We supply handling equipment to builders of packing lines for bricks and concrete blocks, who fit it into their own lines. They need a palletizing robot arm with gripper. It takes a pack of loose blocks from a table, keeps it level all the way, and lays it on a pallet. It also draws up the next empty pallet with the same tool.

The packs stand on slats, flush with their ends, with slots 40 mm wide every 150 mm. Brick dust is everywhere. The controller stands in the line builder's cabinet, and machines are moved by fork truck. This is a mid-priced product: price is compared, but a stopped line costs more.

| Target or limit | Value |
|---|---|
| Made per year | 300 |
| Payload, gripper included | 450 kg |
| Reach, turning axis to tool axis | 3130 mm |
| Pack | to 180 kg; 900 wide, 400 deep, 170 to 250 mm high |
| Drop of the pack on release | at most 25 mm |
| Laying height, 2.0 to 2.5 m from the turning axis | 0.15 to 1.9 m |
| Turn of the arm; of the tool | 360°; ±240° |
| Speed of the main axes; of the tool's turn | 70°/s; 180°/s |
| Load inertia about the tool axis | 150 kg m² |
| Repeatability | ±1 mm |
| Empty pallet, drawn across the floor | 25 kg |
| Fixed base, in plan | 1.3 × 1.3 m |
| Radius swept behind, arm upright or forward | 900 mm |
| Mass without cabinet | 2,800 kg |
| Tool mounting | ISO 9409-1, 200 mm circle |
| Supply | 200 V three-phase, 6 bar air |
| Surroundings | 0 to 45 °C, dust |

**Design reasoning**

**Keeping loose blocks level at three metres**

The pack weighs 180 kg, so the gripper may weigh up to 270 kg. The hard case is the full 450 kg at 3130 mm.

A gantry would have to span tables and stacks, and the base may take only 1.3 m square. I choose a jointed arm. A powered tilt axis could keep the tool level, but with the tool axis 260 mm ahead of the wrist pivot it would hold 450 × 9.81 × 0.26 = 1.15 kN m without a break, from a drive at the arm's far end. Two parallelograms do it with no motor. A rear link keeps a crank plate at the elbow level, and a front link passes that on to the wrist. Four driven axes remain.

The lower arm is 1220 mm long and the forearm 1300. With the elbow opened to 160° they span 2482 mm; the shoulder's 390 and the wrist's 260 bring the reach to 3132. The shoulder stands 1720 mm up on four legs. At 2.5 m radius the tines' tops then reach about 2.18 m; a shoulder 500 mm lower would miss 1.9 m.

The elbow could be driven from the shoulder through a rod. With a 500 mm crank and the elbow at 160°, the rod's lever shrinks to 171 mm, so I would need a second heavy link. I put the drive on the crank plate instead. Its motor and reducer weigh 111 kg, which costs the shoulder 1.3 kN m.

**What the joints have to hold**

The links carry the wrist's tilting moment, so the elbow sees only the forearm's length: (450 + 82) × 9.81 × 1.30 = 6.8 kN m, and about 0.5 for the forearm itself. At the shoulder about 850 kg hangs on 1.22 m, which is 10.2 kN m, and the lower arm adds about 0.9.

A 40 N m servo through a 250:1 cycloidal reducer gives 40 × 250 × 0.88 = 8.8 kN m up to 30°/s, and 17.5 at peak. That covers the elbow but not the shoulder's 11.1. A counterweight on a 0.6 m lever would need about 900 kg. I use two nested springs in a can behind the shoulder. With the arm level they pull 60 × 258 + 42 × 268 = 26.7 kN on a 200 mm lever, or 5.4 kN m, and leave the motor 5.7. Its worst place is about 65° forward of upright, where the springs are less compressed and it must hold 6.5. Near upright the pull passes through the joint, where little help is needed. Shoulder and elbow share motor, plate and reducer.

The base turns through 4 × 60 = 240:1, with the motor off the axis so that the cables rise through the middle. The run at full speed holds about 5.8 kJ, hence some 7,800 kg m²; the 12.25 kN m peak brings it to 70°/s in about 0.8 s. Overturning is about 23 kN m by estimate, and the reducer's bearings take 34. The tool axis has 133:1 and 2.45 kN m at peak, so 150 kg m² reaches 180°/s in 0.2 s.

The rear link pays for all this. Its lever about the elbow is 606 mm at best but 177 with the arm fully back, where the static pull is about 49 kN. It therefore gets roller bearings and pins held on both sides.

**Iron below, aluminium above**

At 300 a year patterns pay, and castings give closed boxes with bearing bosses in place. Legs, base, turret, crank plate and the balancer's ends are sand-cast iron. Arms, links and wrist housing are A356, heat-treated to T6 before machining, because every kilogram there loads the shoulder. Walls are drafted, and machined faces stand proud in the casting. The lower arm has 20 mm walls; at 17.5 kN m its section beside the hand holes sees about 23 MPa from the shoulder's moment. The rear link's pull, about 0.3 m to one side, bends it sideways too, so its strength isn't shown yet. Twenty M16 screws clamp it to the reducer, under a steel ring that spreads their heads.

Pins are turned from 42CrMo4, the large elbow pin from C45, gears hobbed in 16MnCr5 and hardened, covers and brackets cut from plate. Motors, reducers, bearings, seals, cylinders and valves are bought.

**Getting the tines out again**

Squeezing the pack from its sides would leave the middle blocks to friction. I slide eight tines, 150 mm apart, into the slots. Each is 25 wide and 22 deep, and 393 mm of it lies under the pack; with only 243, a back row of loose blocks whose centre lies beyond that would tip off. Six of them carry 180 kg and the clamp's push of 1,178 N. At the weakest section, the front screw hole, each bears (1,766 × 0.309 + 1,178 × 0.297) / 6 = 149 N m, or about 130 MPa, and 160 if the back beam alone presses. The tips sag about 2 mm as the tines bend, and ladder and guides add about 2 more by estimate. To release, a cylinder draws the fork back 400 mm while a fixed comb holds the pack. At a friction of 0.5 that takes about 880 N, and the cylinder gives 1,500. Drawn back, the fork's 55 kg hang 0.49 m beyond the first bushes, which puts about 21 MPa into the two 40 mm guides. The comb's fingers hang 10 mm below the tines' tops, so they catch even a low bottom course. Three rubber-faced beams press from above, straight over the tines, the third of them on the back row. Two hooks on a cross shaft swing down to draw the pallet.

The frame is welded from square and rectangular tube, since tools change with the customer's blocks. It bolts to the ISO flange through an adapter.

**Cables, stops, assembly**

Cables enter a box under the base and rise through the hollow first axis. The elbow's pair climbs the rear link in a conduit. The wrist's cables and air run inside both arms. The tool's signals and air then pass a rotary union over the tool axis, so its turning twists neither.

A full turn needs a stop that moves: a lever on the base swings 50° each way, and its lug meets a dog on the turret. In a crash both are meant to bend and be replaced. Their plastic moments are 70 × 30²/4 × 345 = 5.4 kN m and 32³/6 × 335 = 1.8, or about 8.5 together with hardening; over 40° that is 5.9 kJ. The lug yields first, so how they share the blow must be tested. Alone it takes only 1.8 × 0.70 = 1.3 kJ of the 5.8, so both must be resized until the stop holds a full-speed run with a reserve, whichever yields first. The lever may have to grow too, and must swing further, since thicker parts meet sooner and would cost the full turn. The shoulder's polyurethane buffers hold a slow overrun only; from full speed the controller must brake.

Assembly runs upward: pedestal, first drive, turret, shoulder drive and lower arm, then crank plate, forearm and elbow drive. Wrist, links, balancer, covers and gripper follow. The springs are closed in a press. The solid link pins have puller threads, and the grease inlets are reached from outside.

**Against the brief**

- Payload: met by the drives, not yet shown for strength. Elbow 7.3 and shoulder 6.5 kN m, against 8.8. Strength and fatigue of springs, cast arms and links, and tines must still be worked out. At full speed the elbow works near its reducer's rating of 7.0 kN m at 15 rev/min, so its life is to be tested.
- Reach: met, 3132 mm.
- Pack: carried by the sums, but not yet held fast. The tines reach 393 mm under, and the centre of a back row 100 mm deep lies at 400 − 50 = 350. In a pack of four such rows the third has no beam over it and is held only by its weight and its neighbours. The beams share one stiff frame, so as the tines sag the back one can stand 2 to 3 mm off its row. Weight at a friction of 0.5 holds 4.9 m/s², and turning at full reach takes 1.22² × 3.13 = 4.7 before any braking. So each row must get its own sprung beam, and the hold at full speed is to be tested. The height fits, as the jaw closes from 275 to 150 mm, and I allow 250 kg for the gripper, to be weighed; above 270 it must be lightened.
- Drop on release: not shown. The tines make 22 mm, where their roots stay outside the pallet; their screw heads hang 10 mm lower. Sag of up to 4 mm and a gap to the pallet come on top, against 25. Resting on it, the tines rub on both faces and need up to 1,766 N, more than the cylinder's 1,500. So that cylinder must grow, or sag and gap must be shown to stay within 3 mm.
- Laying height: met, from 0.15 to about 2.15 m at 2.5 m radius, measured under the tines.
- Turns: met, 360° and ±270°; the stronger turning stop must leave the 360° free.
- Speeds: met by the ratios; 70°/s asks 2,920 of the motor's 3,000 rev/min, and 180°/s asks 3,990 of 4,000. Lifting the full load at 70°/s, the elbow draws 7.3 × 1.22 / 0.88 = 10 kW from a 5.5 kW motor, so how long it can do that is to be tested; if too briefly for a lift, the motor must grow.
- Inertia: met on torque.
- Repeatability: to be tested. One arc minute at full reach is already 0.9 mm, so the reducers may need a closer grade.
- Pallet: to be tested. At a full 6 bar the hooks hold about 140 N; at a friction of 0.5 the pallet needs 123, which leaves little for losses; if they give way, they need a larger cylinder.
- Base: met, 1160 mm over the fork pockets.
- Fork truck: not shown. With 2,515 kg shared evenly, the four pockets' brackets see about 146 MPa at their screws; the true share, with the arm folded, must be worked out before release.
- Radius behind: met, about 800 mm. With the arm leaning back the crank plate sweeps more than a metre.
- Mass: 2,515 kg by estimate, and under 2,600 with the gripper at its full 250, against 2,800. The stronger stops come on top, so the whole is to be weighed.
- Tool mounting and supply: met, with six M12 on a 200 mm circle, 200 V motors and 6 bar cylinders.
- Temperature and dust: to be tested.
- Price and the 300 a year: not costed.

Some points stay open. Upward, and at its lowest angle, only the controller stops the forearm; there the front link passes 3 mm from the crank plate's hub. The gripper can reach pedestal and forearm, so software must keep them apart. The crank plate must get fixed stops for the forearm at both ends. To make room for the lower one, the lowest angle, 125° below level, must come up a few degrees, as the link closes on the hub by 9 mm a degree there; laying at 0.15 m needs only about 78°. The model below has neither these nor the stronger turning stop, and both hold up its release. In the controller a safety-rated limit on position and speed, separate from the motion program, must cut the drives and set the brakes before shoulder, forearm or gripper strikes anything; the stopping distances that set it have to be measured before release. The 324 mm reducer pilots are gauged and recut to grade 7, and bearing seats on opposite sides of the castings depend on careful second set-ups.

design.py (build123d, millimetres) builds the pieces and their assembly, and ends with product, the parts list, where each made piece names the folder of its shop programs. Its other words: bodies: what moves as one, the first standing still; joins: how the copies of a body hold; joints: a tree, each at 0 in the pose drawn; loops: pins that close a linkage; couples: gears, screws, belts and cables; followers: pushed along until they touch; springs: their two ends; cables: drawn only; order: each copy with the way it comes from, and how far; show: about six seconds of the product at work; stands: false if it is held, hung or bolted down; mounted: what a wall, door or bench holds; pushed: stays until it is moved on; yearly: how many are made in a year; spec: the ratings, loads, sizes and flows of such a product; drives: what moves each axis; tools: tool points with their payload; unit: two parts of one bought reducer or screw; tolerances: datums, sizes and fits that matter, by piece. Part 1 of 5:

FILE: design.py
"""Four-axis palletizing robot, 450 kg payload and 3130 mm reach, on its pedestal, with a fork gripper for masonry.

Links are drawn in their side view: X along the link, Y up or rearward, Z sideways toward the motors (the near side).
"""
from collections import defaultdict, namedtuple
from functools import cache
from math import acos, asin, atan2, copysign, cos, degrees, hypot, pi, radians, sin, tan

from build123d import *


# ---------------------------------------------------------------- axes and pose
J2_OFFSET = 390
J2_HEIGHT = 1720
LOWER_ARM, FOREARM, J4_OFFSET = 1220, 1300, 260
REAR_CRANK, FRONT_CRANK = (-535, 285), (515, 295)  # levelling pivots, from J3
TRUNNION = (-512, 13)  # from J1, at the height of J2
BALANCER_CRANK = 205  # rod pin behind J2
PEDESTAL_TURN, LEAN, RISE = 10, 18.5, 7
J1_LIMIT, J2_LIMITS, J3_LIMITS, J4_LIMIT = 180, (-45, 100), (-125, 10), 270  # J2 from upright, J3 from level
ELBOW_LIMITS, J2_OVERRUN, ELBOW_OVERRUN = (25, 160), 1, 1  # the angle between the arms; how far past its limit an axis meets its buffer

# ---------------------------------------------------------------- shop standards
DRAFT, LEAD_IN = 1.5, 1
PILOT_PLAY, MOTOR_PLAY, SLIP = 0.06, 0.03, 0.04  # on the diameter; the pilots are H7 on h7
PRESS, TIGHT, WARM_PRESS = 0.03, 0.08, 0.1  # for bearings and keys; where the fit alone holds; for large steel rings in aluminium
JOURNAL_PLAY = 0.02  # g6, for pins that enter a bearing blind, so that no press force passes the rollers
NIP, ZERO_PIN = 0.1, 10  # how far a clamped ring stands proud; the pin that sets an axis to its zero
PITCH = {4: 0.7, 5: 0.8, 6: 1, 8: 1.25, 10: 1.5, 12: 1.75, 16: 2, 20: 2.5, 24: 3}
CLEAR = {4: 4.5, 5: 5.5, 6: 6.6, 8: 9, 10: 11, 12: 13.5, 16: 17.5, 20: 22}
HEAD = {4: 7, 5: 8.5, 6: 10, 8: 13, 10: 16, 12: 18, 16: 24, 20: 30}  # ISO 4762
SOCKET = {4: 3, 5: 4, 6: 5, 8: 6, 10: 8, 12: 10, 16: 14, 20: 17}
HUB, CENTRE, COUNTERSINK = "hub", [(0, 0)], 2.25  # ISO 10642 heads, in diameters
UP, DOWN = (Align.CENTER, Align.CENTER, Align.MIN), (Align.CENTER, Align.CENTER, Align.MAX)

Seat = namedtuple("Seat", "name face d depth was fit", defaults=(0, False))  # a bore; was: the hole that is there before it
Holes = namedtuple("Holes", "name face points d depth kind sink", defaults=("tap", 0))  # tap, tap through, clear, countersunk, drill, blind, ream; sink: counterbore
Bearing = namedtuple("Bearing", "bore outside width")
Pin = namedtuple("Pin", "flange_d flange shoulder_d shoulder journal_d journal circle screws screw bore fit", defaults=(0, PRESS))
Gear = namedtuple("Gear", "module teeth width bore key")
Key = namedtuple("Key", "width height length")  # DIN 6885
Motor = namedtuple("Motor", "side flange length cap pilot circle screw shaft shaft_length key")
AirCylinder = namedtuple("AirCylinder", "bore side stroke rod pitch screw cap boss throttle")  # ISO 15552; throttle: diameter and height
Buffer = namedtuple("Buffer", "length width height plate screws screw")
Lead = namedtuple("Lead", "d pin lane place", defaults=(0,))  # pin: in the connector box; lane: in the bundle through J1; place: in the row through the arms
Spring = namedtuple("Spring", "outside wire coils free")  # active coils, free length
Reducer = namedtuple("Reducer", "output_d body_d flange_d length flange_at flange circle screws screw out_circle out_screws out_screw bore")


def polar(radius, angle):
    return radius * cos(radians(angle)), radius * sin(radians(angle))


def ring(circle, count, start=0):
    return [polar(circle / 2, start + 360 * k / count) for k in range(count)]


def grid(across, along):
    return [(x * across / 2, y * along / 2) for x in (-1, 1) for y in (-1, 1)]


def row(pitch, count):
    return [pitch * (k - (count - 1) / 2) for k in range(count)]


def spun(points, angles):
    """The points or nodes, turned about the origin to each of the angles."""
    return [(*polar(hypot(x, y), degrees(atan2(y, x)) + angle), *rest) for angle in angles for x, y, *rest in points]


def facing(way, x=0, y=0, z=0):
    """A face at that point that looks along way."""
    return Plane((x, y, z), x_dir=(0, 0, 1) if way[0] else (1, 0, 0), z_dir=way)


def near(x=0, y=0, z=0):
    return facing((0, 0, 1), x, y, z)


def far(x=0, y=0, z=0):
    return facing((0, 0, -1), x, y, z)


def radial(x, y, z, radius, angle):
    """A face that looks outward from a circle about that point."""
    dx, dy = polar(1, angle)
    return facing((dx, dy, 0), x + radius * dx, y + radius * dy, z)


def box_corners(x0, y0, x1, y1, radius):
    return [(x0, y0, radius), (x1, y0, radius), (x1, y1, radius), (x0, y1, radius)]


def oval(x, y, length, width, angle=0):
    dx, dy = polar((length - width) / 2, angle)
    return [(x - dx, y - dy, width / 2, HUB), (x + dx, y + dy, width / 2, HUB)]


# ---------------------------------------------------------------- drives, bearings and pins
MAIN_MOTOR = Motor(174, 20, 244, 44, 114.3, 200, 12, 35, 52, Key(10, 8, 32))
WRIST_MOTOR = Motor(130, 14, 190, 38, 110, 145, 8, 24, 34, Key(8, 7, 18))
J1_REDUCER = Reducer(380, 430, 500, 146, 36, 30, 468, 24, 12, 320, 16, 16, 80)
ARM_REDUCER = Reducer(280, 324, 396, 140, 83, 30, 356, 24, 12, 196, 20, 16, 0)
OUTPUT_PIN, OUTPUT_RING = (75, 9), 80  # radius and angle of the pin that clocks J2 and J3, whose twenty M16 grip with 29 kN m; the O-ring on their output faces
J1_OUTLET, J4_DRAIN = (160, 78.75), (45, 22.5)  # radius and angle of the grease ways through the output flanges, midway between two screws
J1_PIN = (J1_OUTLET[0], J1_OUTLET[1] + 180)  # clocks the turret, so that its outlet meets the reducer's
J4_REDUCER = Reducer(180, 210, 250, 88, 60, 20, 232, 8, 10, 150, 8, 12, 48)
J1_PINION, J1_GEAR = Gear(2.5, 24, 54, MAIN_MOTOR.shaft, MAIN_MOTOR.key), Gear(2.5, 96, 28, 100, Key(10, 8, 22))
J4_PINION, J4_GEAR = Gear(2, 26, 36, WRIST_MOTOR.shaft, WRIST_MOTOR.key), Gear(2, 94, 20, 65, WRIST_MOTOR.key)
J1_RATIO, ARM_RATIO, J4_RATIO = 60, 250, 36.75
J1_CENTRES = J1_GEAR.module * (J1_GEAR.teeth + J1_PINION.teeth) / 2
J4_CENTRES = J4_GEAR.module * (J4_GEAR.teeth + J4_PINION.teeth) / 2
J1_MOTOR_ANGLE, J4_MOTOR_ANGLE = -45, -22.5
SHAFT_SHOULDER, GEAR_GAP, PINION_SINK, END_WASHER, KEYWAY, BACKLASH = 10, 4, 11, 3, 3.3, 0.15

LINK_BEARING, SMALL_BEARING, TRUNNION_BEARING = Bearing(50, 80, 40), Bearing(40, 68, 38), Bearing(50, 72, 22)
WRIST_BEARING, ELBOW_BEARING, CRANK_BEARING = Bearing(65, 100, 23), Bearing(240, 300, 28), Bearing(360, 440, 38)
J1_GEAR_BEARING, J4_GEAR_BEARING = Bearing(100, 125, 13), Bearing(65, 85, 10)
J1_SEAL, J4_SEAL = Bearing(80, 115, 10), Bearing(48, 80, 10)
WRIST_INNER_SEAL, WRIST_OUTER_SEAL, TRUNNION_SEAL, ROD_WIPER = Bearing(65, 85, 10), Bearing(80, 100, 10), Bearing(60, 72, 8), Bearing(50, 60, 7)
CIRCLIPS = {80: (83.5, 2.5), 68: (71, 2.5)}  # DIN 472: groove diameter, thickness
O_RING, O_RING_GROOVE = 4, (3.2, 5.2)  # cord; depth and width
MOTOR_O_RING, MOTOR_GROOVE = 3, (2.3, 4)
WASHER_RING, SHIM, CABLE_GRIP = 6, 1, 8
BEARING_RETAINER, JOURNAL_RETAINER, ELBOW_RETAINER = 15, 10, 6
TUBE_BORES, TUBE_STEP, TUBE_COLLAR = {80: 71, 48: 41}, 2, 8  # cable tubes; how much wider than the seal's track their press seat and their collar are
TUBE_NOSE, TUBE_SLOT = 10, 8  # the J4 tube's end, slotted to drive the rotary union, lies inside the seal's lip

LINK_PIN = Pin(118, 10, 60, 43, 50, 72, 94, 10, 10)
TRUNNION_PIN = Pin(122, 10, 60, 53.5, 50, 22.5, 98, 12, 10, fit=-JOURNAL_PLAY)
CRANK_PIN = Pin(90, 8, 48, 52, 40, 37, 70, 8, 8)
HORN_PIN = Pin(86, 8, 48, 54, 40, 37, 68, 6, 8)
EYE_PIN = Pin(90, 8, 48, 51, 40, 77, 70, 4, 8, fit=-JOURNAL_PLAY)  # the eye floats on it, in line with the trunnions
WRIST_PIN = Pin(130, 10, 80, 54, 65, 36, 106, 6, 10, 46, fit=-JOURNAL_PLAY)  # its shoulder clamps the bearing's cone
ELBOW_PIN = Pin(276, 10, 246, 45, 240, 29, 261, 8, 8, 200)

# ---------------------------------------------------------------- pedestal
FOOTPRINT, FLOOR_PLATE = (945, 1094), 30
ANCHORS = [(x, y) for x in row(844, 2) for y in row(170, 4)] + grid(340, 990)
LEG_ANGLES = (49, 131, 229, 311)
BASE_UNDER, BASE_TOP, RING_TOP, RING_D = 1178, 1238, 1325, 534
LEG_WIDTH, LEG_WALL, LEG_END, LEG_SEAT = 150, 12, 45, 3
LEG_TOP, LEG_DOWEL = BASE_UNDER + LEG_SEAT, [(470, 0)]  # each head stands on a milled seat
LEG_ROWS = [(FLOOR_PLATE, 480, 700), (700, 480, 700), (800, 462, 686), (1060, 372, 612), (1135, 322, 586), (1165, 302, 564), (LEG_TOP, 294, 542)]  # height, inner and outer radius
LEG_CORE_HOLES = [(170, 480), (420, 480), (650, 480), (930, 420)]  # height, radius
LEG_FOOT_SCREWS = [(530, 0), (590, -42), (590, 42), (650, 0)]
LEG_TOP_SCREWS = [(352, 0), (385, -36), (385, 36), (420, 0)]
BASE_PLAN = [(445, -350, 30), (445, 350, 30), (345, 440, 30), (-345, 440, 30), (-445, 350, 30), (-445, -350, 30), (-345, -440, 30), (345, -440, 30)]
BASE_DECK, BASE_POCKET, BASE_POCKETS = 26, [(285, -105, 20), (412, -165, 20), (412, 165, 20), (285, 105, 20)], (0, 90, 270)  # pockets under the deck
J1_OUTPUT = RING_TOP + J1_REDUCER.flange_at
J1_GEAR_TOP = J1_OUTPUT - J1_REDUCER.length - GEAR_GAP
GEAR_ROOM_FLOOR, J1_MOTOR_FACE = 1178, 1148
POCKET_AT, POCKET, POCKET_WALL = (385, 490), (120, 180, 100), 6
BRACKET_PAD, BRACKET, BRACKET_WIDTH = 1253, 25, 108
DECK_PADS, J1_ZERO = [(-405, -195), (-405, 195)], (255, 100)
DECK_HOLES, DECK_HOLE_D = [(67, y) for y in row(664, 2)], 38
LOW_PADS, LOW_PAD = [box_corners(143, -412, 205, -330, 5), box_corners(-33, -355, 5, -310, 5)], 3
BRACKET_REACH, BRACKET_PITCH = 180, 54  # from the middle of the pocket to its screws, and between them
# The J1 stop is spent by a crash: dog and lug, both of ductile steel, are meant to bend about 40 degrees. Under 8.5 kN m together they would take the 5.8 kJ of a run at full load and speed, but the lug yields first and alone takes only 1.3 kJ, so both are still to be resized.
STOP_PIVOT, STOP_REACH, STOP_WIDTH, STOP_SWING = 320, 110, 68, 50
STOP_LEVER, STOP_PLATE, STOP_PLAY, STOP_PIN = 28, 30, 1, (25, 60)  # the lever is faced from the plate, and has this end play under its bridge
STOP_SEAT, STOP_ABUTMENT = BASE_TOP + 2, BASE_TOP + 26
STOP_LUG, LUG_SHANK, LUG_HEAD = (32, 95), 44, (52, 4)  # pressed in from below
BRIDGE_AT, BRIDGE, BRIDGE_SEAT, BRIDGE_PITCH = -315, (60, 250, 10), STOP_SEAT + STOP_LEVER + STOP_PLAY, (30, 220)
DOG_RADIUS, DOG, DOG_BUMPER, BUMPER_DROP, BUMPER_STUD = 400, (70, 160, 30), (50, 40), 128, 14  # width, length and thickness of the dog; its bumpers hang so far under its top
SHOULDER = 25
PIVOT_SCREW = (16, SHOULDER, 12, 18, 24, 11)  # ISO 7379: diameter and length of shoulder, thread and head
BOX_AT, BOX, BOX_SHEET, BOX_PANEL, BATTERY_PANEL, BOX_FLANGE = (-352, 62), 176, 2, 3, 6, 24
EARTH_AT, EARTH_LUG = (-62, -49), (14, 2)  # in the box; the lug's reach and thickness
SOCKETS_AT, SOCKET_WINDOW, SOCKET_SCREWS = row(88, 2), (113, 35), grid(130, 32)  # size 24B housings, for power and for signals and air

# ---------------------------------------------------------------- turret
J2 = (J2_OFFSET, 0)
LINK_FOOT = (J2_OFFSET + REAR_CRANK[0], REAR_CRANK[1])
TURRET_HALF, TURRET_INSIDE, TURRET_REAR, TURRET_FLOOR, TURRET_UNDER = 245, 207, -365, -320, -365
TURRET_EAR = [(-475, 92, 200), (-582, 86, 25), (-582, -25, 50), (TURRET_REAR, -180, 40), (TURRET_REAR, -350, 15)]
TURRET_NEAR = [(380, -350, 20), (415, -280, 60), (520, -208, 100), (*J2, 235, HUB), (205, 205, 40), (*LINK_FOOT, 64, HUB), (-228, 164, 50), *TURRET_EAR]
TURRET_FAR = [(300, -350, 20), (300, -270, 30), (0, -200, 200), (-260, 130, 80), *TURRET_EAR]
TURRET_WINDOW = [(-106, 98, 14), (165, 60, 24), (-98, 252, 22)]
EAR_BLEND, EAR_ROOT = 240, [(-505, -68, 4), (-385, -154, 4), (-385, 108, 4), (-495, 78, 4)]  # where the trunnion boss blends into the side
HARNESS_WINDOW = [(-72, -214, 20), (28, -214, 12), (28, -272, 20), (154, -272, 20), (154, -144, 20), (-72, -144, 20)]
CHEEK_RECESS, CHEEK_INNER, LUG_INNER, LUG_OUTER, FOOT_D = 424, 70, 192, 258, 550
LUG_TOP = LINK_FOOT[1] + 54
J2_OUTPUT = 33  # sideways place of the reducer's output face
SIDE_COVER, LOWER_COVER, COVER = box_corners(5, -304, 182, -118, 6), box_corners(-68, -304, 3, -242, 3), 3
SIDE_COVER_SCREWS, LOWER_COVER_SCREWS = [(x, y) for x in (15, 170) for y in (-130, -293)], [(-26, -264)]
FITTING_PLATE, FITTING_AT, J2_CABLES_Y, J2_CHANNEL = box_corners(-110, -240, 3, -118, 3), (-44, -176), -176, 22
FITTING_SCREWS, FITTING_RISE = [(x, y) for x in (-99, -7) for y in (-128, -230)], 34
J2_BUFFER, STOP_BLOCK, BUFFER_Y, BUFFER_Z = Buffer(128, 80, 40, 8, [(-10, -20), (10, 20)], 12), 56, -212, -6  # one on each side of a block under the hub
BUFFER_FACE, J2_ZERO = STOP_BLOCK / 2 + J2_BUFFER.height, polar(210, -42)
DOG_BOSS, DOG_SLOT, DOG_SCREW_DROP = (76, 62, 73), (94, 32, 60), 18  # the boss: its reach round the dog, on the near side, and its height

# ---------------------------------------------------------------- lower arm
J3 = (LOWER_ARM, 0)
ARM_SIDE = [(0, 0, 156, HUB), (230, -100, 200), (740, -100, 200), (905, -164, 50), (1010, -120, 60), (*J3, 220, HUB), (925, 216, 120), (725, 98, 200), (230, 98, 200)]
ARM_NEAR, ARM_FAR, ARM_PARTING, ARM_HUB_FAR, ARM_WALL = 60, -205, -72, -110, 20
PRONG_OUTER, PRONG_FACE, PRONG_INNER, FAR_PRONG_INNER = 212, 164, 130, -102
PRONG_D, PRONG_RING = 484, 118  # the seat of the crank bearing
PRONG_NIPPLE = (PRONG_D / 2 + 1, 7.5)  # radius and angle, between two of the retainer's screws
FLARE_AT, FLARE_RUN, FLARE_SKEW = 850, 135, 18  # where the near side leaves for the prong
FORK_GAP = [(884, -300, 60), (1520, -300, 60), (1520, 320, 60), (978, 320, 60), (978, -60, 120)]
ARM_OVALS = [(380, 120), (570, 120), (760, 120)]  # along the arm, length
ARM_OVAL_WIDTH = 70
STOP_TIP = BUFFER_Y - J2_BUFFER.width / 2 - 6  # the horns of the ears meet the rear buffer, and two lugs meet the front one
BALANCER_EAR = [(-70, 110, 12), (110, 70, 12), (0, BALANCER_CRANK, 52, HUB),
                *spun([(-BUFFER_FACE - 38, STOP_TIP, 8), (-BUFFER_FACE, STOP_TIP, 6), (-BUFFER_FACE, -166, 8)], [J2_LIMITS[0] - J2_OVERRUN - 90])]
ARM_LUG = spun([(BUFFER_FACE, -100, 5), (BUFFER_FACE, STOP_TIP, 6), (BUFFER_FACE + 40, STOP_TIP, 20), (290, -130, 5)], [J2_LIMITS[1] + J2_OVERRUN - 90])
ARM_LUG_NEAR, ARM_LUG_RIB = 42, 34
ARM_ROOT, ARM_ROOTS = box_corners(122, -50, 170, 50, 12), (90, -45)  # pads inside the hub, through which the far ear and the far lug are fed as they freeze
ELBOW_BUFFER, ELBOW_BUFFER_AT, FOREARM_SLOPE = Buffer(90, 40, 15, 4, [(-30, 0), (30, 0)], 6), (345, 26, -35), 6.7  # where it meets the forearm's underside
ZERO_PLATE_AT, ZERO_PLATE = (266, 140), 1.5  # radius and angle from J3
J3_OUTPUT, PIN_SEAT = 115, 135
PLATE_RIM, PLATE_FACE = 57, 86  # motor plate: screw seat and motor face, from the reducer's flange

# ---------------------------------------------------------------- forearm
TIP = (FOREARM, 0)
FOREARM_SIDE = [(0, 0, 195, HUB), (250, 15, 90), (480, 42, 300), (*TIP, 100, HUB), (400, 252, 500)]
FOREARM_HALF, FOREARM_BOSS, FOREARM_WALL = 95, 98, 14  # the bosses are cast proud and milled flush
FOREARM_OVALS = [(560, 28), (895, -26)]
HUB_PAD, HUB_RIM = 76, 366  # seat of the J3 screws inside the hub, and the rim on its far side
TIP_BOSS, WRIST_BEARING_SUNK, J3_ZERO = 38, 13, (330, 70)
TIP_NIPPLE, GREASE_GAP = (99, 60), 6  # radius and angle; the room between each wrist bearing and its inner seal
TIP_RIB = spun(box_corners(54, -22, 120, 22, 16), [TIP_NIPPLE[1]])  # joins the two bosses inside, and feeds the far one as it freezes
FOREARM_INSIDE, FOREARM_CLAMPS = FOREARM_HALF - FOREARM_WALL - 2, [(x, y, 90) for (x, _), y in zip(FOREARM_OVALS, (96, 70))]

# ---------------------------------------------------------------- linkage: it keeps crank plate and wrist level, and the rear link takes the reaction of J3
CRANK_SIDE = [(0, 0, 250, HUB), (*FRONT_CRANK, 72, HUB), (150, 246, 600), (-190, 246, 500), (*REAR_CRANK, 62, HUB)]
CRANK_BACK, CRANK_WEB, CRANK_FACE, CRANK_BOSS = 220, 232, 258, 284
CRANK_RING = (0, 0, -232, HUB)
CRANK_POINTER = spun(box_corners(240, -20, 262, 20, 3), [247])  # beside the zero plate
CRANK_HUB_D, CRANK_HUB, CRANK_SHOULDER_D, CRANK_END = 436, 183, 390, PRONG_FACE - CRANK_BEARING.width + NIP
CRANK_POCKETS = [[(203, 129, 8), (425, 255, 16), (392, 306, 16), (150, 228, 300), (58, 228, 6), CRANK_RING],
                 [(209, -110, 6), (508, 202, 18), (455, 250, 18), (211, 109, 8), CRANK_RING],
                 [(-58, 228, 6), (-190, 228, 300), (-385, 282, 16), (-412, 232, 16), (-205, 121, 8), CRANK_RING],
                 [(-216, 102, 8), (-468, 236, 18), (-508, 190, 18), (-204, -120, 6), CRANK_RING]]
LINK_BACK, LINK_BELLY, LINK_KNEE = 224, 86, 343
LINK_WAIST, WAIST_WALL = 110, 22  # behind the conduit the belly rises to this, and so clears the crank plate while J2 squeezes its rear buffer
REAR_LINK_SIDE = [(0, 0, 64, HUB), (LINK_KNEE, LINK_BELLY, 700), (LOWER_ARM / 2, LINK_WAIST, 600), (LOWER_ARM - LINK_KNEE, LINK_BELLY, 700), (LOWER_ARM, 0, 64, HUB), (LOWER_ARM - 68, LINK_BACK, 30), (68, LINK_BACK, 30)]
REAR_LINK_PAD = [(0, 0, 63, HUB), (335, 84, 14), (335, 204, 14), (170, 204, 170)]
REAR_LINK_SLOT = [(-90, -90, 5), (420, -90, 5), (420, LINK_BELLY + 8, 5), (300, LINK_BELLY - 4, 200), (50, LINK_BELLY - 4, 30), (10, 190, 5), (-90, 190, 5)]
LINK_INNER, LINK_FACE, LINK_EAR, LINK_SLOT = 160, 272, 288, (188, 262)
LINK_CORE_HOLES, LINK_CORE_D = [(275, 156), (LOWER_ARM - 275, 156)], 58
FRONT_LINK_Z, FRONT_LINK_DEPTH, FRONT_EYE, FRONT_BOSS = (180, 216), 62, 46, 262
EYE_WIDTH, EYE_SHOULDER = 48, 4  # both bearings lie in the plane of the link

# ---------------------------------------------------------------- wrist
WRIST_UNDER, WRIST_FLOOR, WRIST_INSIDE, WRIST_FRAME, WRIST_FACE = -180, -140, 102, 128, 175
WRIST_SIDE = [(0, 0, 148, HUB), (40, -190, 100), (478, -190, 20), (522, 90, 300), (*FRONT_CRANK, 52, HUB), (300, 258, 200)]
WRIST_WINDOW = [(140, -130, 30), (392, -146, 70), (482, 180, 60), (392, 256, 50), (118, 138, 16), (160, 20, 150)]
WRIST_CHEEK = [(0, 0, 136, HUB), (-70, -190, 150), (440, -190, 12), (440, -135, 20), (190, -110, 120)]
WRIST_PADS = [(160, 174, 22), (160, -158, 0)]  # equipment pads: x, y, angle
WRIST_STEPS = [[(318, -205, 5), (560, -205, 5), (560, 125, 5), (490, 90, 30), (425, -162, 90)], [(378, -205, 5), (560, -205, 5), (560, 75, 5), (512, 50, 20), (462, -150, 90)]]
WRIST_CHANNEL = 20
UNION, UNION_FOOT, UNION_ROTOR, UNION_PLUGS = (52, 86), 95, (39, 36), (48, (68, 42))  # diameter and height; reach and heights of the plugs
GEAR_CASE, GEAR_CASE_ROOF = 56, 21
GEAR_CASE_PLAN = [(-140, -172, 130), (212, -172, 50), (212, 20, 80), (150, 134, 50), (-140, 134, 90)]
GEAR_CASE_SCREWS = [(-62, -132), (40, -152), (172, -150), (-92, 102), (128, 104), (184, 44)]
GEAR_CASE_DOWELS, J4_ZERO = [(-15, -150), (50, 114)], (100, -160)
J4_OUTPUT = WRIST_UNDER - GEAR_CASE - J4_REDUCER.flange - J4_REDUCER.flange_at
FLANGE_D, FLANGE, FLANGE_CIRCLE, FLANGE_BORE, ADAPTER = 250, 25, 200, 125, 27  # ISO 9409-1-200-6-M12

# ---------------------------------------------------------------- balancer, along its axis from the trunnions
CAN_REAR, CAN_COLLAR, CAN_MOUTH, CAN_D, CAN_BORE, CAN_BOSS = -260, 34, 100, 384, 304, 202
BARREL_D, BARREL_WALL, BARREL_END, FRONT_PLATE, FRONT_WEB = 324, 8, 440, 34, 26
TIE_CIRCLE, TIE_RODS = 356, 6
ROD_D, ROD_LENGTH, EYE_NECK, EYE_D, PISTON_D, PISTON, PISTON_RIM, PISTON_RECESS = 50, 815, 85, 92, 272, 36, 24, 135
ROD_PLAY, CHROME = 0.06, 0.02  # the rod is ground under size by its running play and its coat
BUSH_D, BUSH_LENGTH, BUSH_HEAD, BUSH_CIRCLE, BUSH_NIPPLE, BARREL_SEAT = 66, 128, (100, 50), 84, 110, 5
OUTER_SPRING, INNER_SPRING = Spring(288, 30, 8, 680), Spring(212, 23, 10, 640)  # of opposite hands, with ground ends
SPIGOT, SPIGOT_PLAY, SPIGOT_LEAD = 25, 3, 3

# ---------------------------------------------------------------- harness and conduit
POWER, ENCODER, WRIST_POWER, SIGNAL, AIR, HOSE, EARTH, REED, LEAD = 14, 8, 10, 7, 10, 6, 5, 4, 2  # diameters
HARNESS = {"J1 power": Lead(POWER, (26, -49), (27, -13)), "J1 encoder": Lead(ENCODER, (44, 46), (23, 17)),
           "J2 power": Lead(POWER, (6, -52), (10, -24)), "J2 encoder": Lead(ENCODER, (32, 46), (24, 3)),
           "J3 power": Lead(POWER, (-28, -52), (-12, -20)), "J3 encoder": Lead(ENCODER, (20, 46), (-24, -4)),
           "J4 power": Lead(WRIST_POWER, (-10, -34), (8, 22), -6.5), "J4 encoder": Lead(SIGNAL, (8, 46), (-6, 24), -17.5),
           "tool signals": Lead(SIGNAL, (-4, 46), (-19, 14), 17.5), "tool air": Lead(AIR, (-16, 46), (0, 2), 6.5)}
WRIST_LEADS = [lead for lead in HARNESS.values() if lead.place]
BOX_GLAND, ARM_GLAND, GLAND_HEAD, GLAND_THREAD = 80, 63, 22, 14
CONDUIT_D, CLAMP_SPAN, CLAMP_TAIL, CLAMP_PLATE, CLAMP_HEIGHT, CLAMP_EYE = 36, 56, 74, 6, 56, 36
TURRET_CLAMP, LINK_CLAMPS, CRANK_CLAMP = (-106, 58, 0), [(356, 124, -90), (LOWER_ARM - 356, 124, -90)], (-300, 228, 44)  # x, y, angle
FLOOR_CLAMP = (200, 150, 90)  # holds the wrist's cables between J1 and J2
CRANK_BRACKET = [(-394, 142, 8), (-330, 56, 8), (-236, 96, 8), (-216, 250, 8), (-268, 282, 8)]
CRANK_BRACKET_SCREWS = [(-366, 146), (-250, 130)]

# ---------------------------------------------------------------- gripper, from the middle of its top face
FRAME, TUBE, TUBE_WALL, SIDE_TUBE, TUBE_CAP = (1212, 620), 50, 4, 80, 3
CENTRE_PLATE = (300, 20)
LADDER_Y, LADDER_TOP, RAIL, POST, POST_PITCH, POSTS, TINE_STRIP = -422, -68, 70, 277, 150, 8, 15
LADDER = POST_PITCH * (POSTS - 1) + TUBE
TINE, TINE_SCREWS = (540, 22, 25), (12, 38)  # length, depth, width
STRIPPER_PLATE = (1184, 370, 10)
FINGER, FINGER_GAP = 70, 70  # its fingers reach 10 below the tines' tops
STRIPPER_SCREWS = [(548 + x, z - 112) for x, z in grid(40, 40)]
FRONT, LADDER_BACK = -FRAME[1] / 2, LADDER_Y + TUBE / 2
GUIDE_X, GUIDE_Z, GUIDE_D, GUIDE_LENGTH = 190, LADDER_TOP - RAIL / 2, 40, 840
SOCKET_PLATE, SOCKET_BLOCK, COUPLER, HANGER_Y, HANGER = 20, 60, 40, -45, 15
PAD_X, PAD_Y, PAD_Z, PAD_BEAM, PAD_ENDS, PAD_SHELF = 300, (FRONT + LADDER_BACK) / 2, -195, 1012, (-280, 240), -158
PAD_BEAMS = (-255, -125, 43)  # all press over the tines, the last on the back row; the tool screws pass between them
HOOK_X, HOOK_SHAFT, HOOK_SHAFT_D, HOOK_LEVER, HOOK_ANCHOR, HOOK_ARM = 531, (142, 56.5), 25, (15, 95), (-140, -25), 20
ANCHOR_LUG = FRAME[0] // 2 - TUBE - HOOK_X  # its thickness
HOOK_BLADE = [(388, 122, 12), (402, -250, 200), (345, -545, 6), (296, -545, 4), (300, -562, 8), (384, -590, 18), (464, -230, 200), (450, 122, 12)]
HOOK_SCREWS, HOOK_HOLES = [(404, 96), (434, 96)], [(392, -399), (385, -436), (378, -472), (375, -488), (372, -504)]
CHANNEL = (38, 5)  # UPN 50: flange, wall
PILLOW_HEIGHT, PILLOW_PITCH = 36.5, 105  # UCP205
FORK_CYLINDER = AirCylinder(63, 75, 400, 20, 56.5, 8, 50.5, 45, (22, 36))  # draws the tines behind the stripper plate
PAD_CYLINDER = AirCylinder(50, 65, 125, 20, 46.5, 8, 43, 40, (18, 28))  # closes the jaw from 275 to 150
HOOK_CYLINDER = PAD_CYLINDER._replace(stroke=80, pitch=0, screw=0)
CYLINDER_BOSS, CYLINDER_PISTON, THROTTLE_HEAD = 28, 20, 10
PAD_GUIDES = [(x, PAD_Y) for x in row(768, 2)]  # between ladder and stripper, clear of the load
PAD_GUIDE_LENGTH, GUIDE_BRACKET, GUIDE_FOOT, FOOT_EAR = 380, 12, 20, 16
BUSH_SHELF, BUSH_SHELF_Z, SHELF_NECK, PAD_ARM = 25, -200, 60, 20
TOOL_CLAMP = (130, 5.5, 90)  # holds the air hose and the signal cable under the centre plate
VALVES_AT, MANIFOLD, PORT_HEIGHT = (0, -200), (112, 80), 18


# ================================================================ modelling helpers
def outline(nodes, inset=0):
    """A face inside nodes, counter-clockwise: (x, y, r) is a corner rounded by r, (x, y, r, HUB) a circle that the outline wraps (or keeps out of, if r < 0)."""
    def headings(circles):
        return [atan2(b[1] - a[1], b[0] - a[0]) - asin((b[2] - a[2]) / hypot(b[0] - a[0], b[1] - a[1])) for a, b in zip(circles, circles[1:] + circles[:1])]

    ways, arcs = headings([(x, y, r if hub else 0) for x, y, r, *hub in nodes]), []
    for (x, y, r, *hub), before, after in zip(nodes, ways[-1:] + ways, ways):
        turn = (after - before) % copysign(2 * pi, r) if hub else (after - before + pi) % (2 * pi) - pi
        if not hub:
            r = copysign(r, turn)
            r = max(r, inset + 3) if turn > 0 and inset > 0 else r
            x, y = x - r * sin(before + turn / 2) / cos(turn / 2), y + r * cos(before + turn / 2) / cos(turn / 2)
        arcs.append(Edge.make_three_point_arc(*[(x + (r - inset) * sin(a), y - (r - inset) * cos(a)) for a in (before, before + turn / 2, after)]))
    return Face(Wire([edge for a, b in zip(arcs, arcs[1:] + arcs[:1]) for edge in (a, Edge.make_line(a @ 1, b @ 0))]))


def disc(x, y, d):
    return Face(Wire.make_circle(d / 2, near(x, y)))


def slab(shape, z0, z1, parting=None, edge=0, inset=0, draft=DRAFT, on=Plane.XY):
    """An outline from z0 to z1, drafted away from the parting if there is one. edge rounds both rims, or (lower, upper)."""
    face = shape if isinstance(shape, Face) else outline(shape, inset)
    with BuildPart(mode=Mode.PRIVATE) as body:
        if parting is None:
            extrude(face.moved(Pos(0, 0, z0)), z1 - z0, dir=(0, 0, 1))
        else:
            if z1 > parting:
                extrude(face.moved(Pos(0, 0, parting)), z1 - parting, taper=draft)
            if z0 < parting:
                extrude(-face.moved(Pos(0, 0, parting)), parting - z0, taper=draft)
        for end, radius in zip((0, -1), edge if isinstance(edge, tuple) else (edge, edge)):
            if radius:
                fillet(body.edges().group_by(Axis.Z)[end], radius)
    return body.solid().moved(on.location)


def chamfered(profile):
    """The half section of (diameter, z) corners; a third number is that corner's chamfer."""
    points = []
    for before, (d, z, *broken), after in zip(profile[-1:] + profile, profile, profile[1:] + profile[:1]):
        corner = Vector(d / 2, 0, z)
        points += [corner + (Vector(p[0] / 2, 0, p[1]) - corner).normalized() * broken[0] for p in (before, after)] if broken else [corner]
    return points


def turned(profile, on=Plane.XY):
    return Solid.revolve(Face(Wire.make_polygon(chamfered(profile))), 360, Axis.Z).moved(on.location)


def sleeve(bore, outside, z0, z1, on=Plane.XY):
    return turned([(bore, z0), (outside, z0), (outside, z1), (bore, z1)], on)


def cut(*solids):
    add(list(solids), mode=Mode.SUBTRACT)


def bore(*seats):
    """Bores the seats into the piece being built; one that takes a bearing or pilot has a lead-in."""
    for seat in seats:
        mouth = [(seat.d, -LEAD_IN), (seat.d + 2 * LEAD_IN, 0)] if seat.fit else [(seat.d, 0)]
        cut(turned([(0, -seat.depth), (seat.d, -seat.depth), *mouth, (0, 0)], seat.face))


def drilled(holes):
    """Diameter and depth of the drill for a pattern of holes."""
    if holes.kind.startswith("tap"):
        return round(holes.d - PITCH[holes.d], 1), holes.depth + 3 * PITCH[holes.d] * (holes.kind == "tap")
    return CLEAR[holes.d] if holes.kind in ("clear", "countersunk") else holes.d, holes.depth


def drill(*patterns):
    """Drills, taps and counterbores patterns of holes in the piece being built."""
    for holes in patterns:
        steps = {drilled(holes)}
        if holes.kind.startswith("tap"):
            steps.add((holes.d, holes.depth))
        if holes.sink:
            steps.add((HEAD[holes.d] + 2, holes.sink))
        with Locations(holes.face), Locations(*holes.points):
            for d, depth in sorted(steps):
                Cylinder(d / 2, depth, align=DOWN, mode=Mode.SUBTRACT)
            if holes.kind == "countersunk":
                CounterSinkHole(CLEAR[holes.d] / 2, COUNTERSINK * holes.d / 2, holes.depth, 90)


def mirrored(nodes, about):
    return [(2 * about - x, *rest) for x, *rest in reversed(nodes)]


def from_behind(points):
    """The points as a far face sees them."""
    return [(x, -y) for x, y in points]


def centred(width, height, radius=3):
    return box_corners(-width / 2, -height / 2, width / 2, height / 2, radius)


def pin_screws(pin, face, depth=18):
    return Holes("pin flange", face, ring(pin.circle, pin.screws, 180 / pin.screws), pin.screw, depth)


PLAN = facing((0, 1, 0))  # a link's piece seen from above: x forward, y toward the far side


# ================================================================ castings, before machining
def leg_section(z, inner, outer, wall=0):
    """A level section of the leg: a hexagon that points along the pedestal's diagonal."""
    half, nose = LEG_WIDTH / 2, 62
    corners = [(inner - 8, 0, 22), (inner + nose, -half, 22), (outer - nose, -half, 22), (outer + 8, 0, 22), (outer - nose, half, 22), (inner + nose, half, 22)]
    return outline(corners, wall).moved(Pos(0, 0, z))


def leg_room(wall):
    levels = [(FLOOR_PLATE + LEG_END - LEG_WALL + wall, *LEG_ROWS[0][1:]), *LEG_ROWS[1:4], (BASE_UNDER - LEG_END + LEG_WALL - wall, *LEG_ROWS[4][1:])]
    return Solid.make_loft([leg_section(*level, wall).outer_wire() for level in levels], ruled=True)


@cache
def leg_casting():
    with BuildPart() as leg:
        loft([leg_section(*level) for level in LEG_ROWS], ruled=True)
        cut(leg_room(LEG_WALL))
        cut(*[slab(oval(0, 0, 110, 56), -40, 60, on=facing((1, 0, 0), r, 0, z)) for z, r in LEG_CORE_HOLES])
    return leg.part


def stop_abutment(side):
    """A pad on the deck. The stop lever swings against its slanted flank, so that J1 makes a full turn before it stops."""
    (x0, y0), (x1, y1) = [(x - STOP_PIVOT, y) for x, y in spun([(reach, -STOP_WIDTH / 2) for reach in (STOP_REACH - 40, STOP_REACH + 44)], [180 - STOP_SWING])]
    corners = [(x0, y0, 4), (-282, y0, 8), (-282, 150, 20), (-365, 250, 12), (-443, 250, 6), (-443, y1, 6), (x1, y1, 6)]
    return [(x, side * y, radius) for x, y, radius in corners[::side]]


@cache
def base_casting():
    with BuildPart() as base:
        add(slab(BASE_PLAN, BASE_UNDER, BASE_TOP, BASE_UNDER, (0, 8)))
        for angle in BASE_POCKETS:
            cut(slab(BASE_POCKET, BASE_UNDER - 1, BASE_TOP - BASE_DECK, BASE_UNDER - 1, (0, 6), draft=4).rotate(Axis.Z, angle))
        for x, y in grid(2 * POCKET_AT[0], 2 * (POCKET_AT[1] - BRACKET_REACH)):  # pads for the fork pockets
            add(slab(box_corners(x - BRACKET_WIDTH / 2, y - 34, x + BRACKET_WIDTH / 2, y + 34, 16), BASE_TOP - 9, BRACKET_PAD, BASE_TOP - 9, draft=3))
        add([slab(stop_abutment(side), BASE_TOP - 9, STOP_ABUTMENT, BASE_TOP - 9) for side in (-1, 1)])
        add([slab(box_corners(BRIDGE_AT - 28, y - 16, BRIDGE_AT + 28, y + 16, 8), STOP_ABUTMENT - 1, BRIDGE_SEAT + 3, STOP_ABUTMENT - 1, draft=3) for y in row(BRIDGE_PITCH[1], 2)])
        add(slab(disc(-STOP_PIVOT, 0, STOP_WIDTH), BASE_TOP - 1, STOP_SEAT + 3, BASE_TOP - 1, draft=3))
        add([slab(pad, BASE_TOP - 1, BASE_TOP + LOW_PAD, BASE_TOP - 1, draft=10) for pad in LOW_PADS])
        add(slab(box_corners(-4, -444, 31, -430, 3), BASE_UNDER, BASE_UNDER + 16, BASE_UNDER))
        add(slab(box_corners(-449, -106, -430, -72, 3), BASE_UNDER, BASE_TOP - 14, BASE_UNDER))
        add(slab(disc(*J1_ZERO, 40), BASE_TOP - 1, RING_TOP, BASE_TOP - 1))
        add(turned([(0, J1_MOTOR_FACE), (500, J1_MOTOR_FACE), (516, BASE_UNDER), (RING_D + 20, BASE_TOP), (RING_D + 4, BASE_TOP + 8), (RING_D, RING_TOP), (0, RING_TOP)]))
        add(slab(box_corners(J1_CENTRES - 96, -96, J1_CENTRES + 96, 96, 16), J1_MOTOR_FACE, BASE_UNDER, BASE_UNDER).rotate(Axis.Z, J1_MOTOR_ANGLE))
        seat = RING_TOP - J1_REDUCER.flange + 3
        cut(turned([(0, J1_MOTOR_FACE), (78, J1_MOTOR_FACE), (76, GEAR_ROOM_FLOOR), (400, GEAR_ROOM_FLOOR, 8), (404, J1_GEAR_TOP + 3), (420, J1_GEAR_TOP + 3), (424, seat), (494, seat), (496, RING_TOP), (0, RING_TOP)]))
    return base.part


DOG_FACE = facing((0, -1, 0), DOG_RADIUS, -348, (DOG_SLOT[1] - DOG[2]) / 2)


@cache
def turret_casting():
    with BuildPart() as turret:
        add(slab(TURRET_NEAR, TURRET_INSIDE, TURRET_HALF, TURRET_INSIDE, (0, 8)))
        add(slab(TURRET_FAR, -TURRET_HALF, -TURRET_INSIDE, -TURRET_INSIDE, (8, 0)))
        for face in (near, far):  # the ears stand back from the sides, with a conical boss for each trunnion
            side = face().z_dir.Z
            cut(slab([(-640, TURRET_HALF - 13, 2), (-378, TURRET_HALF - 13, 40), (-320, TURRET_HALF + 10, 2), (-640, TURRET_HALF + 10, 2)], -400, 400, on=facing((0, -side, 0))))
            add(turned([(0, TURRET_INSIDE), (138, TURRET_INSIDE), (136, TURRET_HALF - 12), (126, TURRET_HALF + 3), (0, TURRET_HALF + 3)], face(*TRUNNION)))
            blend = turned([(0, TURRET_HALF - 14), (EAR_BLEND, TURRET_HALF - 14), (120, TURRET_HALF + 1), (0, TURRET_HALF + 1)], face(*TRUNNION))
            add(blend & slab(EAR_ROOT, *sorted((side * (TURRET_HALF - 14), side * (TURRET_HALF + 1))), side * (TURRET_HALF - 14), draft=5))
        add(slab(disc(*J2, 466), CHEEK_INNER, TURRET_INSIDE + 5, edge=(5, 0)))
        add(slab(disc(*LINK_FOOT, 120), LUG_INNER, LUG_OUTER, TURRET_INSIDE))
        split(bisect_by=facing((0, -1, 0), y=LUG_TOP))  # a flat inside the link's fork
        add(slab(box_corners(TURRET_REAR + 4, -TURRET_INSIDE - 10, 296, TURRET_INSIDE + 10, 6), -348, TURRET_FLOOR, on=PLAN))
        add(slab([(250, -TURRET_INSIDE - 8, 6), (362, -TURRET_INSIDE - 8, 6), (385, 0, 42, HUB), (250, 170, 6)], -348, TURRET_FLOOR, on=PLAN))  # nose for the J1 dog
        add(slab([(215, -330, 5), (372, -330, 5), (440, -215, 5), (250, -170, 5)], CHEEK_INNER + 10, CHEEK_INNER + 36))  # rib under the cheek
        front, rear = J2_OFFSET + STOP_BLOCK / 2, J2_OFFSET - STOP_BLOCK / 2
        add(slab([(320, -346, 5), (376, -346, 10), (front, -272, 20), (front, -165, 6), (rear, -165, 6), (rear, -296, 20), (320, -322, 5)], -72, TURRET_INSIDE + 4))
        reach, near_reach, height = DOG_BOSS
        add(slab(box_corners(-reach, -reach, reach, near_reach, 40), -height, 0, edge=(4, 0), on=DOG_FACE))
        add(slab(disc(*J1_ZERO, 36), TURRET_UNDER, TURRET_FLOOR - 6, on=PLAN))
        add(slab(disc(0, 0, FOOT_D), TURRET_UNDER, TURRET_FLOOR - 4, edge=(0, 8), on=PLAN))
        split(bisect_by=near(z=-TURRET_HALF - 3))  # the foot is flush on the far side
        add(slab(box_corners(TURRET_REAR + 2, -346, TURRET_REAR + 28, -185, 8), -TURRET_INSIDE - 12, TURRET_INSIDE + 12))
        cut(slab(box_corners(-175, -248, 175, 0, 45), -60, 20, on=facing((-1, 0, 0), TURRET_REAR)))  # the rear wall dips under the balancer
        seat = J2_OUTPUT + ARM_REDUCER.flange_at + 3
        cut(turned([(0, 0), (ARM_REDUCER.body_d - 10, 0), (ARM_REDUCER.body_d - 5, seat), (CHEEK_RECESS - 8, seat), (CHEEK_RECESS, TURRET_HALF + 1), (0, TURRET_HALF + 1)], near(*J2)))
        for window in (TURRET_WINDOW, HARNESS_WINDOW):
            cut(slab(window, TURRET_INSIDE - 1, TURRET_HALF + 4, TURRET_HALF + 4, draft=3))
        cut(slab(box_corners(120, J2_CABLES_Y - 18, 330, J2_CABLES_Y + 18, 4), TURRET_HALF - J2_CHANNEL, TURRET_HALF + 1, TURRET_HALF + 1, draft=3))  # the J2 cables leave under the cover
        cut(sleeve(0, 96, TURRET_UNDER - 1, TURRET_FLOOR + 1, PLAN), sleeve(0, 280, TURRET_UNDER - 1, TURRET_UNDER + 8, PLAN))
    return turret.part

def arm_body(wall=0):
    """The lower arm before its fork is opened, or the room inside it."""
    flare = Plane((FLARE_AT, 0, 0), x_dir=(*polar(1, FLARE_SKEW), 0), z_dir=(*polar(1, FLARE_SKEW - 90), 0))
    with BuildPart(mode=Mode.PRIVATE) as body:
        add(slab(ARM_SIDE, ARM_FAR - 10, PRONG_OUTER + 10, ARM_PARTING, inset=wall, draft=1.1))
        cut(slab([(-1200, ARM_NEAR, 5), (0, ARM_NEAR, 30), (FLARE_RUN, PRONG_OUTER, 45), (800, PRONG_OUTER, 5), (800, 400, 5), (-1200, 400, 5)], -700, 700, inset=-wall, on=flare))
        cut(slab([(-300, -ARM_HUB_FAR, 5), (190, -ARM_HUB_FAR, 150), (450, -ARM_FAR, 200), (1600, -ARM_FAR, 5), (1600, 400, 5), (-300, 400, 5)], -400, 400, inset=-wall, on=PLAN))
        flanks = [face for face in body.faces() if abs(face.normal_at().Z) > 0.3]
        rims = [edge for face in flanks for edge in face.edges() if sum(edge.is_same(other) for f in flanks for other in f.edges()) == 1]
        fillet(rims, 6 if wall else 12)
    return body.solid()


def fork_gap(grow=0):
    return slab(FORK_GAP, FAR_PRONG_INNER - grow, PRONG_INNER + grow, inset=-grow, edge=(30 + grow, 45 + grow))


@cache
def lower_arm_casting():
    with BuildPart(mode=Mode.PRIVATE) as room:
        add(arm_body(ARM_WALL))
        cut(fork_gap(ARM_WALL), sleeve(0, PRONG_D + 44, PRONG_INNER - 30, PRONG_OUTER, near(*J3)))
        cut(sleeve(0, 300, -PIN_SEAT - 3, 0, near(*J3)), sleeve(0, 300, -11, ARM_NEAR))
        cut(*[slab(spun(ARM_ROOT, [angle]), ARM_PARTING, 0, edge=(8, 0)) for angle in ARM_ROOTS])
    with BuildPart() as arm:
        add(arm_body())
        add(slab(BALANCER_EAR, 30, ARM_NEAR - 2, edge=4))
        add(slab(BALANCER_EAR, -70, -30, edge=(0, 4)))
        add(slab(box_corners(-18, -105, 18, 105, 10), -15, 6, edge=(0, 3), on=ARM_PAD))
        add([slab(ARM_LUG, z, z + ARM_LUG_RIB) for z in (ARM_PARTING, ARM_LUG_NEAR - ARM_LUG_RIB)])
        cut(fork_gap())
        add(turned([(0, PRONG_RING), (PRONG_D - 20, PRONG_RING), (PRONG_D + 2, PRONG_INNER), (PRONG_D - 2, PRONG_OUTER), (0, PRONG_OUTER)], near(*J3)))
        cut(room.part, slab(centred(2 * FOREARM_HALF + 8, 130), 0, 30, on=ELBOW_STOP).moved(Pos(0, 0, -ELBOW_BUFFER_AT[2])))
        add(slab(centred(ELBOW_BUFFER.length + 10, ELBOW_BUFFER.width + 4), -28, 0, on=ELBOW_STOP))
        cut(*[slab(oval(x, -ARM_PARTING, length, ARM_OVAL_WIDTH), -130 if x < 700 else 0, 200, on=PLAN) for x, length in ARM_OVALS])
        cut(slab(disc(0, 0, ARM_REDUCER.output_d - 5), J2_OUTPUT + 3, ARM_NEAR + 1, ARM_NEAR + 1), sleeve(0, 240, ARM_HUB_FAR - 1, -40))
        cut(slab(disc(*J3, CRANK_BEARING.outside - 34), PRONG_RING - 1, PRONG_OUTER + 1, PRONG_OUTER + 1), sleeve(0, ELBOW_PIN.shoulder_d - 6, -160, 0, near(*J3)))
        cut(sleeve(0, 296, ARM_FAR - 1, -170, near(*J3)))
    return arm.part


ARM_PAD = Plane((862, 179, ARM_PARTING), x_dir=(*polar(1, 30.5), 0), z_dir=(*polar(1, 120.5), 0))  # equipment pad on the rear face
HUB_WINDOW = Plane((0, 0, 0), x_dir=(0, 0, 1), z_dir=(*polar(1, 195), 0))
ELBOW_STOP = Plane(Pos(*J3) * Rot(0, 0, 180 + ELBOW_LIMITS[0] - ELBOW_OVERRUN) * Pos(*ELBOW_BUFFER_AT) * Rot(0, 0, 90 + FOREARM_SLOPE)
                   * facing((1, 0, 0), -ELBOW_BUFFER.height).location)


@cache
def forearm_casting():
    with BuildPart(mode=Mode.PRIVATE) as room:
        add(slab(FOREARM_SIDE, -FOREARM_INSIDE, FOREARM_INSIDE, 0, 8, FOREARM_WALL))
        for face in (near, far):
            rib = polar(TIP_NIPPLE[0], TIP_NIPPLE[1] * face().z_dir.Z)  # carries the grease way
            cut(slab([(0, 0, 68, HUB), (*rib, 14, HUB)], TIP_BOSS, 100, on=face(*TIP)))
        cut(slab(TIP_RIB, -FOREARM_HALF, FOREARM_HALF, on=near(*TIP)), sleeve(0, 344, 51, 100, far()), sleeve(0, 240, HUB_PAD - 3, 100))
    with BuildPart() as forearm:
        add(slab(FOREARM_SIDE, -FOREARM_HALF, FOREARM_HALF, 0, 12))
        for side in (1, -1):  # the flanks lean in above one crease and below another
            cut(slab([(0, 0, 1), (190, -9, 1), (190, 20, 1), (0, 20, 1)], -1000, 1000, on=Plane((0, 92, side * (FOREARM_HALF + 1)), x_dir=(0, 1, 0), z_dir=(side, 0, 0))).moved(Pos(1230, 0, 0)))
            cut(slab([(0, 0, 1), (0, -20, 1), (150, -20, 1), (150, 9, 1)], -350, 350, on=Plane((840, 38, side * (FOREARM_HALF + 1)), x_dir=(0, -1, 0), z_dir=(side, 0, 0))))
        add(slab(disc(0, 0, 330), FOREARM_HALF - 5, J3_OUTPUT + 6, FOREARM_HALF - 5, draft=20))
        add(slab(disc(*TIP, 140), -FOREARM_BOSS, FOREARM_BOSS, 0))
        add(slab(disc(0, 0, HUB_RIM), -FOREARM_BOSS, 4 - FOREARM_HALF, 4 - FOREARM_HALF, draft=5))  # milled in one plane with the tip's boss, as the datum for the near side
        cut(room.part)
        cut(*[slab(oval(x, 0, 170, 70), y - 30, y + 45, on=PLAN) for x, y in FOREARM_OVALS])
        cut(slab(box_corners(-54, -115, 66, 115, 40), 110, 220, on=HUB_WINDOW))
        cut(sleeve(0, 280, -100, 0), sleeve(0, 78, -100, 100, near(*TIP)))
    return forearm.part


@cache
def crank_casting():
    with BuildPart() as crank:
        add(slab(CRANK_SIDE, CRANK_BACK, CRANK_FACE, CRANK_BACK, (0, 4)))
        cut(*[slab(pocket, CRANK_WEB, CRANK_FACE + 1, CRANK_FACE + 1, (3, 0), draft=4) for pocket in CRANK_POCKETS])
        add([slab(disc(*at, 26), CRANK_WEB - 1, CRANK_FACE, CRANK_WEB - 1, draft=4) for at in CABLE_BRACKET_SCREWS.points])
        add(slab(disc(*FRONT_CRANK, 141), CRANK_BACK, CRANK_BOSS, CRANK_BACK, (0, 6)))
        add(slab(CRANK_POINTER, CRANK_BACK, CRANK_BACK + 20, CRANK_BACK, draft=3))
        add(slab(disc(*REAR_CRANK, 118), LUG_INNER, CRANK_BACK, CRANK_BACK, (4, 0)))
        journal, seat, pilot, flange = CRANK_BEARING.bore + 6, J3_OUTPUT + ARM_REDUCER.flange_at + 3, ARM_REDUCER.body_d - 6, ARM_REDUCER.flange_d + 6
        add(turned([(0, CRANK_END), (journal, CRANK_END), (journal + 1, PRONG_FACE - 3), (CRANK_SHOULDER_D, PRONG_FACE - 3), (CRANK_SHOULDER_D + 1, CRANK_HUB), (CRANK_HUB_D, CRANK_HUB), (CRANK_HUB_D + 3, CRANK_BACK), (0, CRANK_BACK)]))
        cut(turned([(0, CRANK_END), (pilot - 3, CRANK_END), (pilot, seat), (flange, seat), (flange + 3, CRANK_FACE), (0, CRANK_FACE)]))
        cut(turned([(0, LUG_INNER), (60, LUG_INNER), (58, CRANK_BACK), (61, CRANK_FACE), (0, CRANK_FACE)], near(*REAR_CRANK)))
        cut(slab(disc(*FRONT_CRANK, 106), CRANK_FACE + 7, CRANK_BOSS + 1, CRANK_BOSS + 1, draft=5), slab(disc(*FRONT_CRANK, 42), CRANK_BACK - 1, CRANK_BOSS, CRANK_BOSS))
    return crank.part


LINK_PARTING = (LINK_INNER + LINK_FACE) / 2
LINK_ROOM_END = [(78, LINK_BACK - 14, 14), (44, 154, 14), (64, LINK_BELLY + 10, 14), (240, LINK_BELLY + 10, 200)]
LINK_ROOM = [*LINK_ROOM_END, (LOWER_ARM / 2, LINK_WAIST + WAIST_WALL, 600), *mirrored(LINK_ROOM_END, LOWER_ARM / 2)]


@cache
def rear_link_casting():
    with BuildPart() as link:
        add(slab(REAR_LINK_SIDE, LINK_INNER, LINK_FACE, LINK_PARTING, 9))
        for pad, slot in ((REAR_LINK_PAD, REAR_LINK_SLOT), (mirrored(REAR_LINK_PAD, LOWER_ARM / 2), mirrored(REAR_LINK_SLOT, LOWER_ARM / 2))):
            add(slab(pad, LINK_SLOT[1] - 4, LINK_EAR, LINK_SLOT[1] - 4, inset=0.5, draft=3))
            cut(slab(slot, *LINK_SLOT))
        cut(slab(LINK_ROOM, LINK_INNER + 12, LINK_FACE - 16, edge=8))
        add([slab(box_corners(x - 14, LINK_BELLY + 8, x + 14, LINK_BACK - 8, 4), LINK_FACE - 28, LINK_FACE - 10) for x, _, _ in LINK_CLAMPS])  # ribs under the clamps' screws
        cut(*[sleeve(0, LINK_CORE_D, LINK_INNER - 1, LINK_EAR + 1, near(*at)) for at in LINK_CORE_HOLES])
    return link.part


@cache
def front_link_casting():
    inner, outer = FRONT_LINK_Z
    middle, half = (inner + outer) / 2, FRONT_LINK_DEPTH / 2
    with BuildPart() as link:
        add(slab(box_corners(0, -half, FOREARM, half, 8), inner + 1, outer - 1, middle, 3))
        for x0, x1 in ((52, 125), (137, FOREARM - 137), (FOREARM - 125, FOREARM - 52)):  # an I section with two cross ribs
            pocket = box_corners(x0, 10 - half, x1, half - 10, 8)
            cut(slab(pocket, middle + 5, outer, outer, (3, 0), draft=6), slab(pocket, inner, middle - 5, inner, (0, 3), draft=6))
        add(slab(disc(0, 0, 2 * FRONT_EYE), outer - EYE_WIDTH, outer, middle))
        add(slab(disc(*TIP, 2 * FRONT_EYE), inner, FRONT_BOSS, middle))
        cut(turned([(0, inner), (35, inner), (32, middle), (36, FRONT_BOSS), (0, FRONT_BOSS)], near(*TIP)))
        cut(*[turned([(0, 0), (60, 0), (58, 2 * EYE_SHOULDER), (0, 2 * EYE_SHOULDER)], back) for back in (near(z=outer - EYE_WIDTH), near(*TIP, inner))])
    return link.part


WRIST_PLAN = facing((0, 1, 0), J4_OFFSET, WRIST_UNDER)
WRIST_RIB = Plane((486, 0, 0), x_dir=(0, 0, 1), z_dir=(*polar(1, 171), 0))
J4_MOTOR_AT = polar(J4_CENTRES, J4_MOTOR_ANGLE)
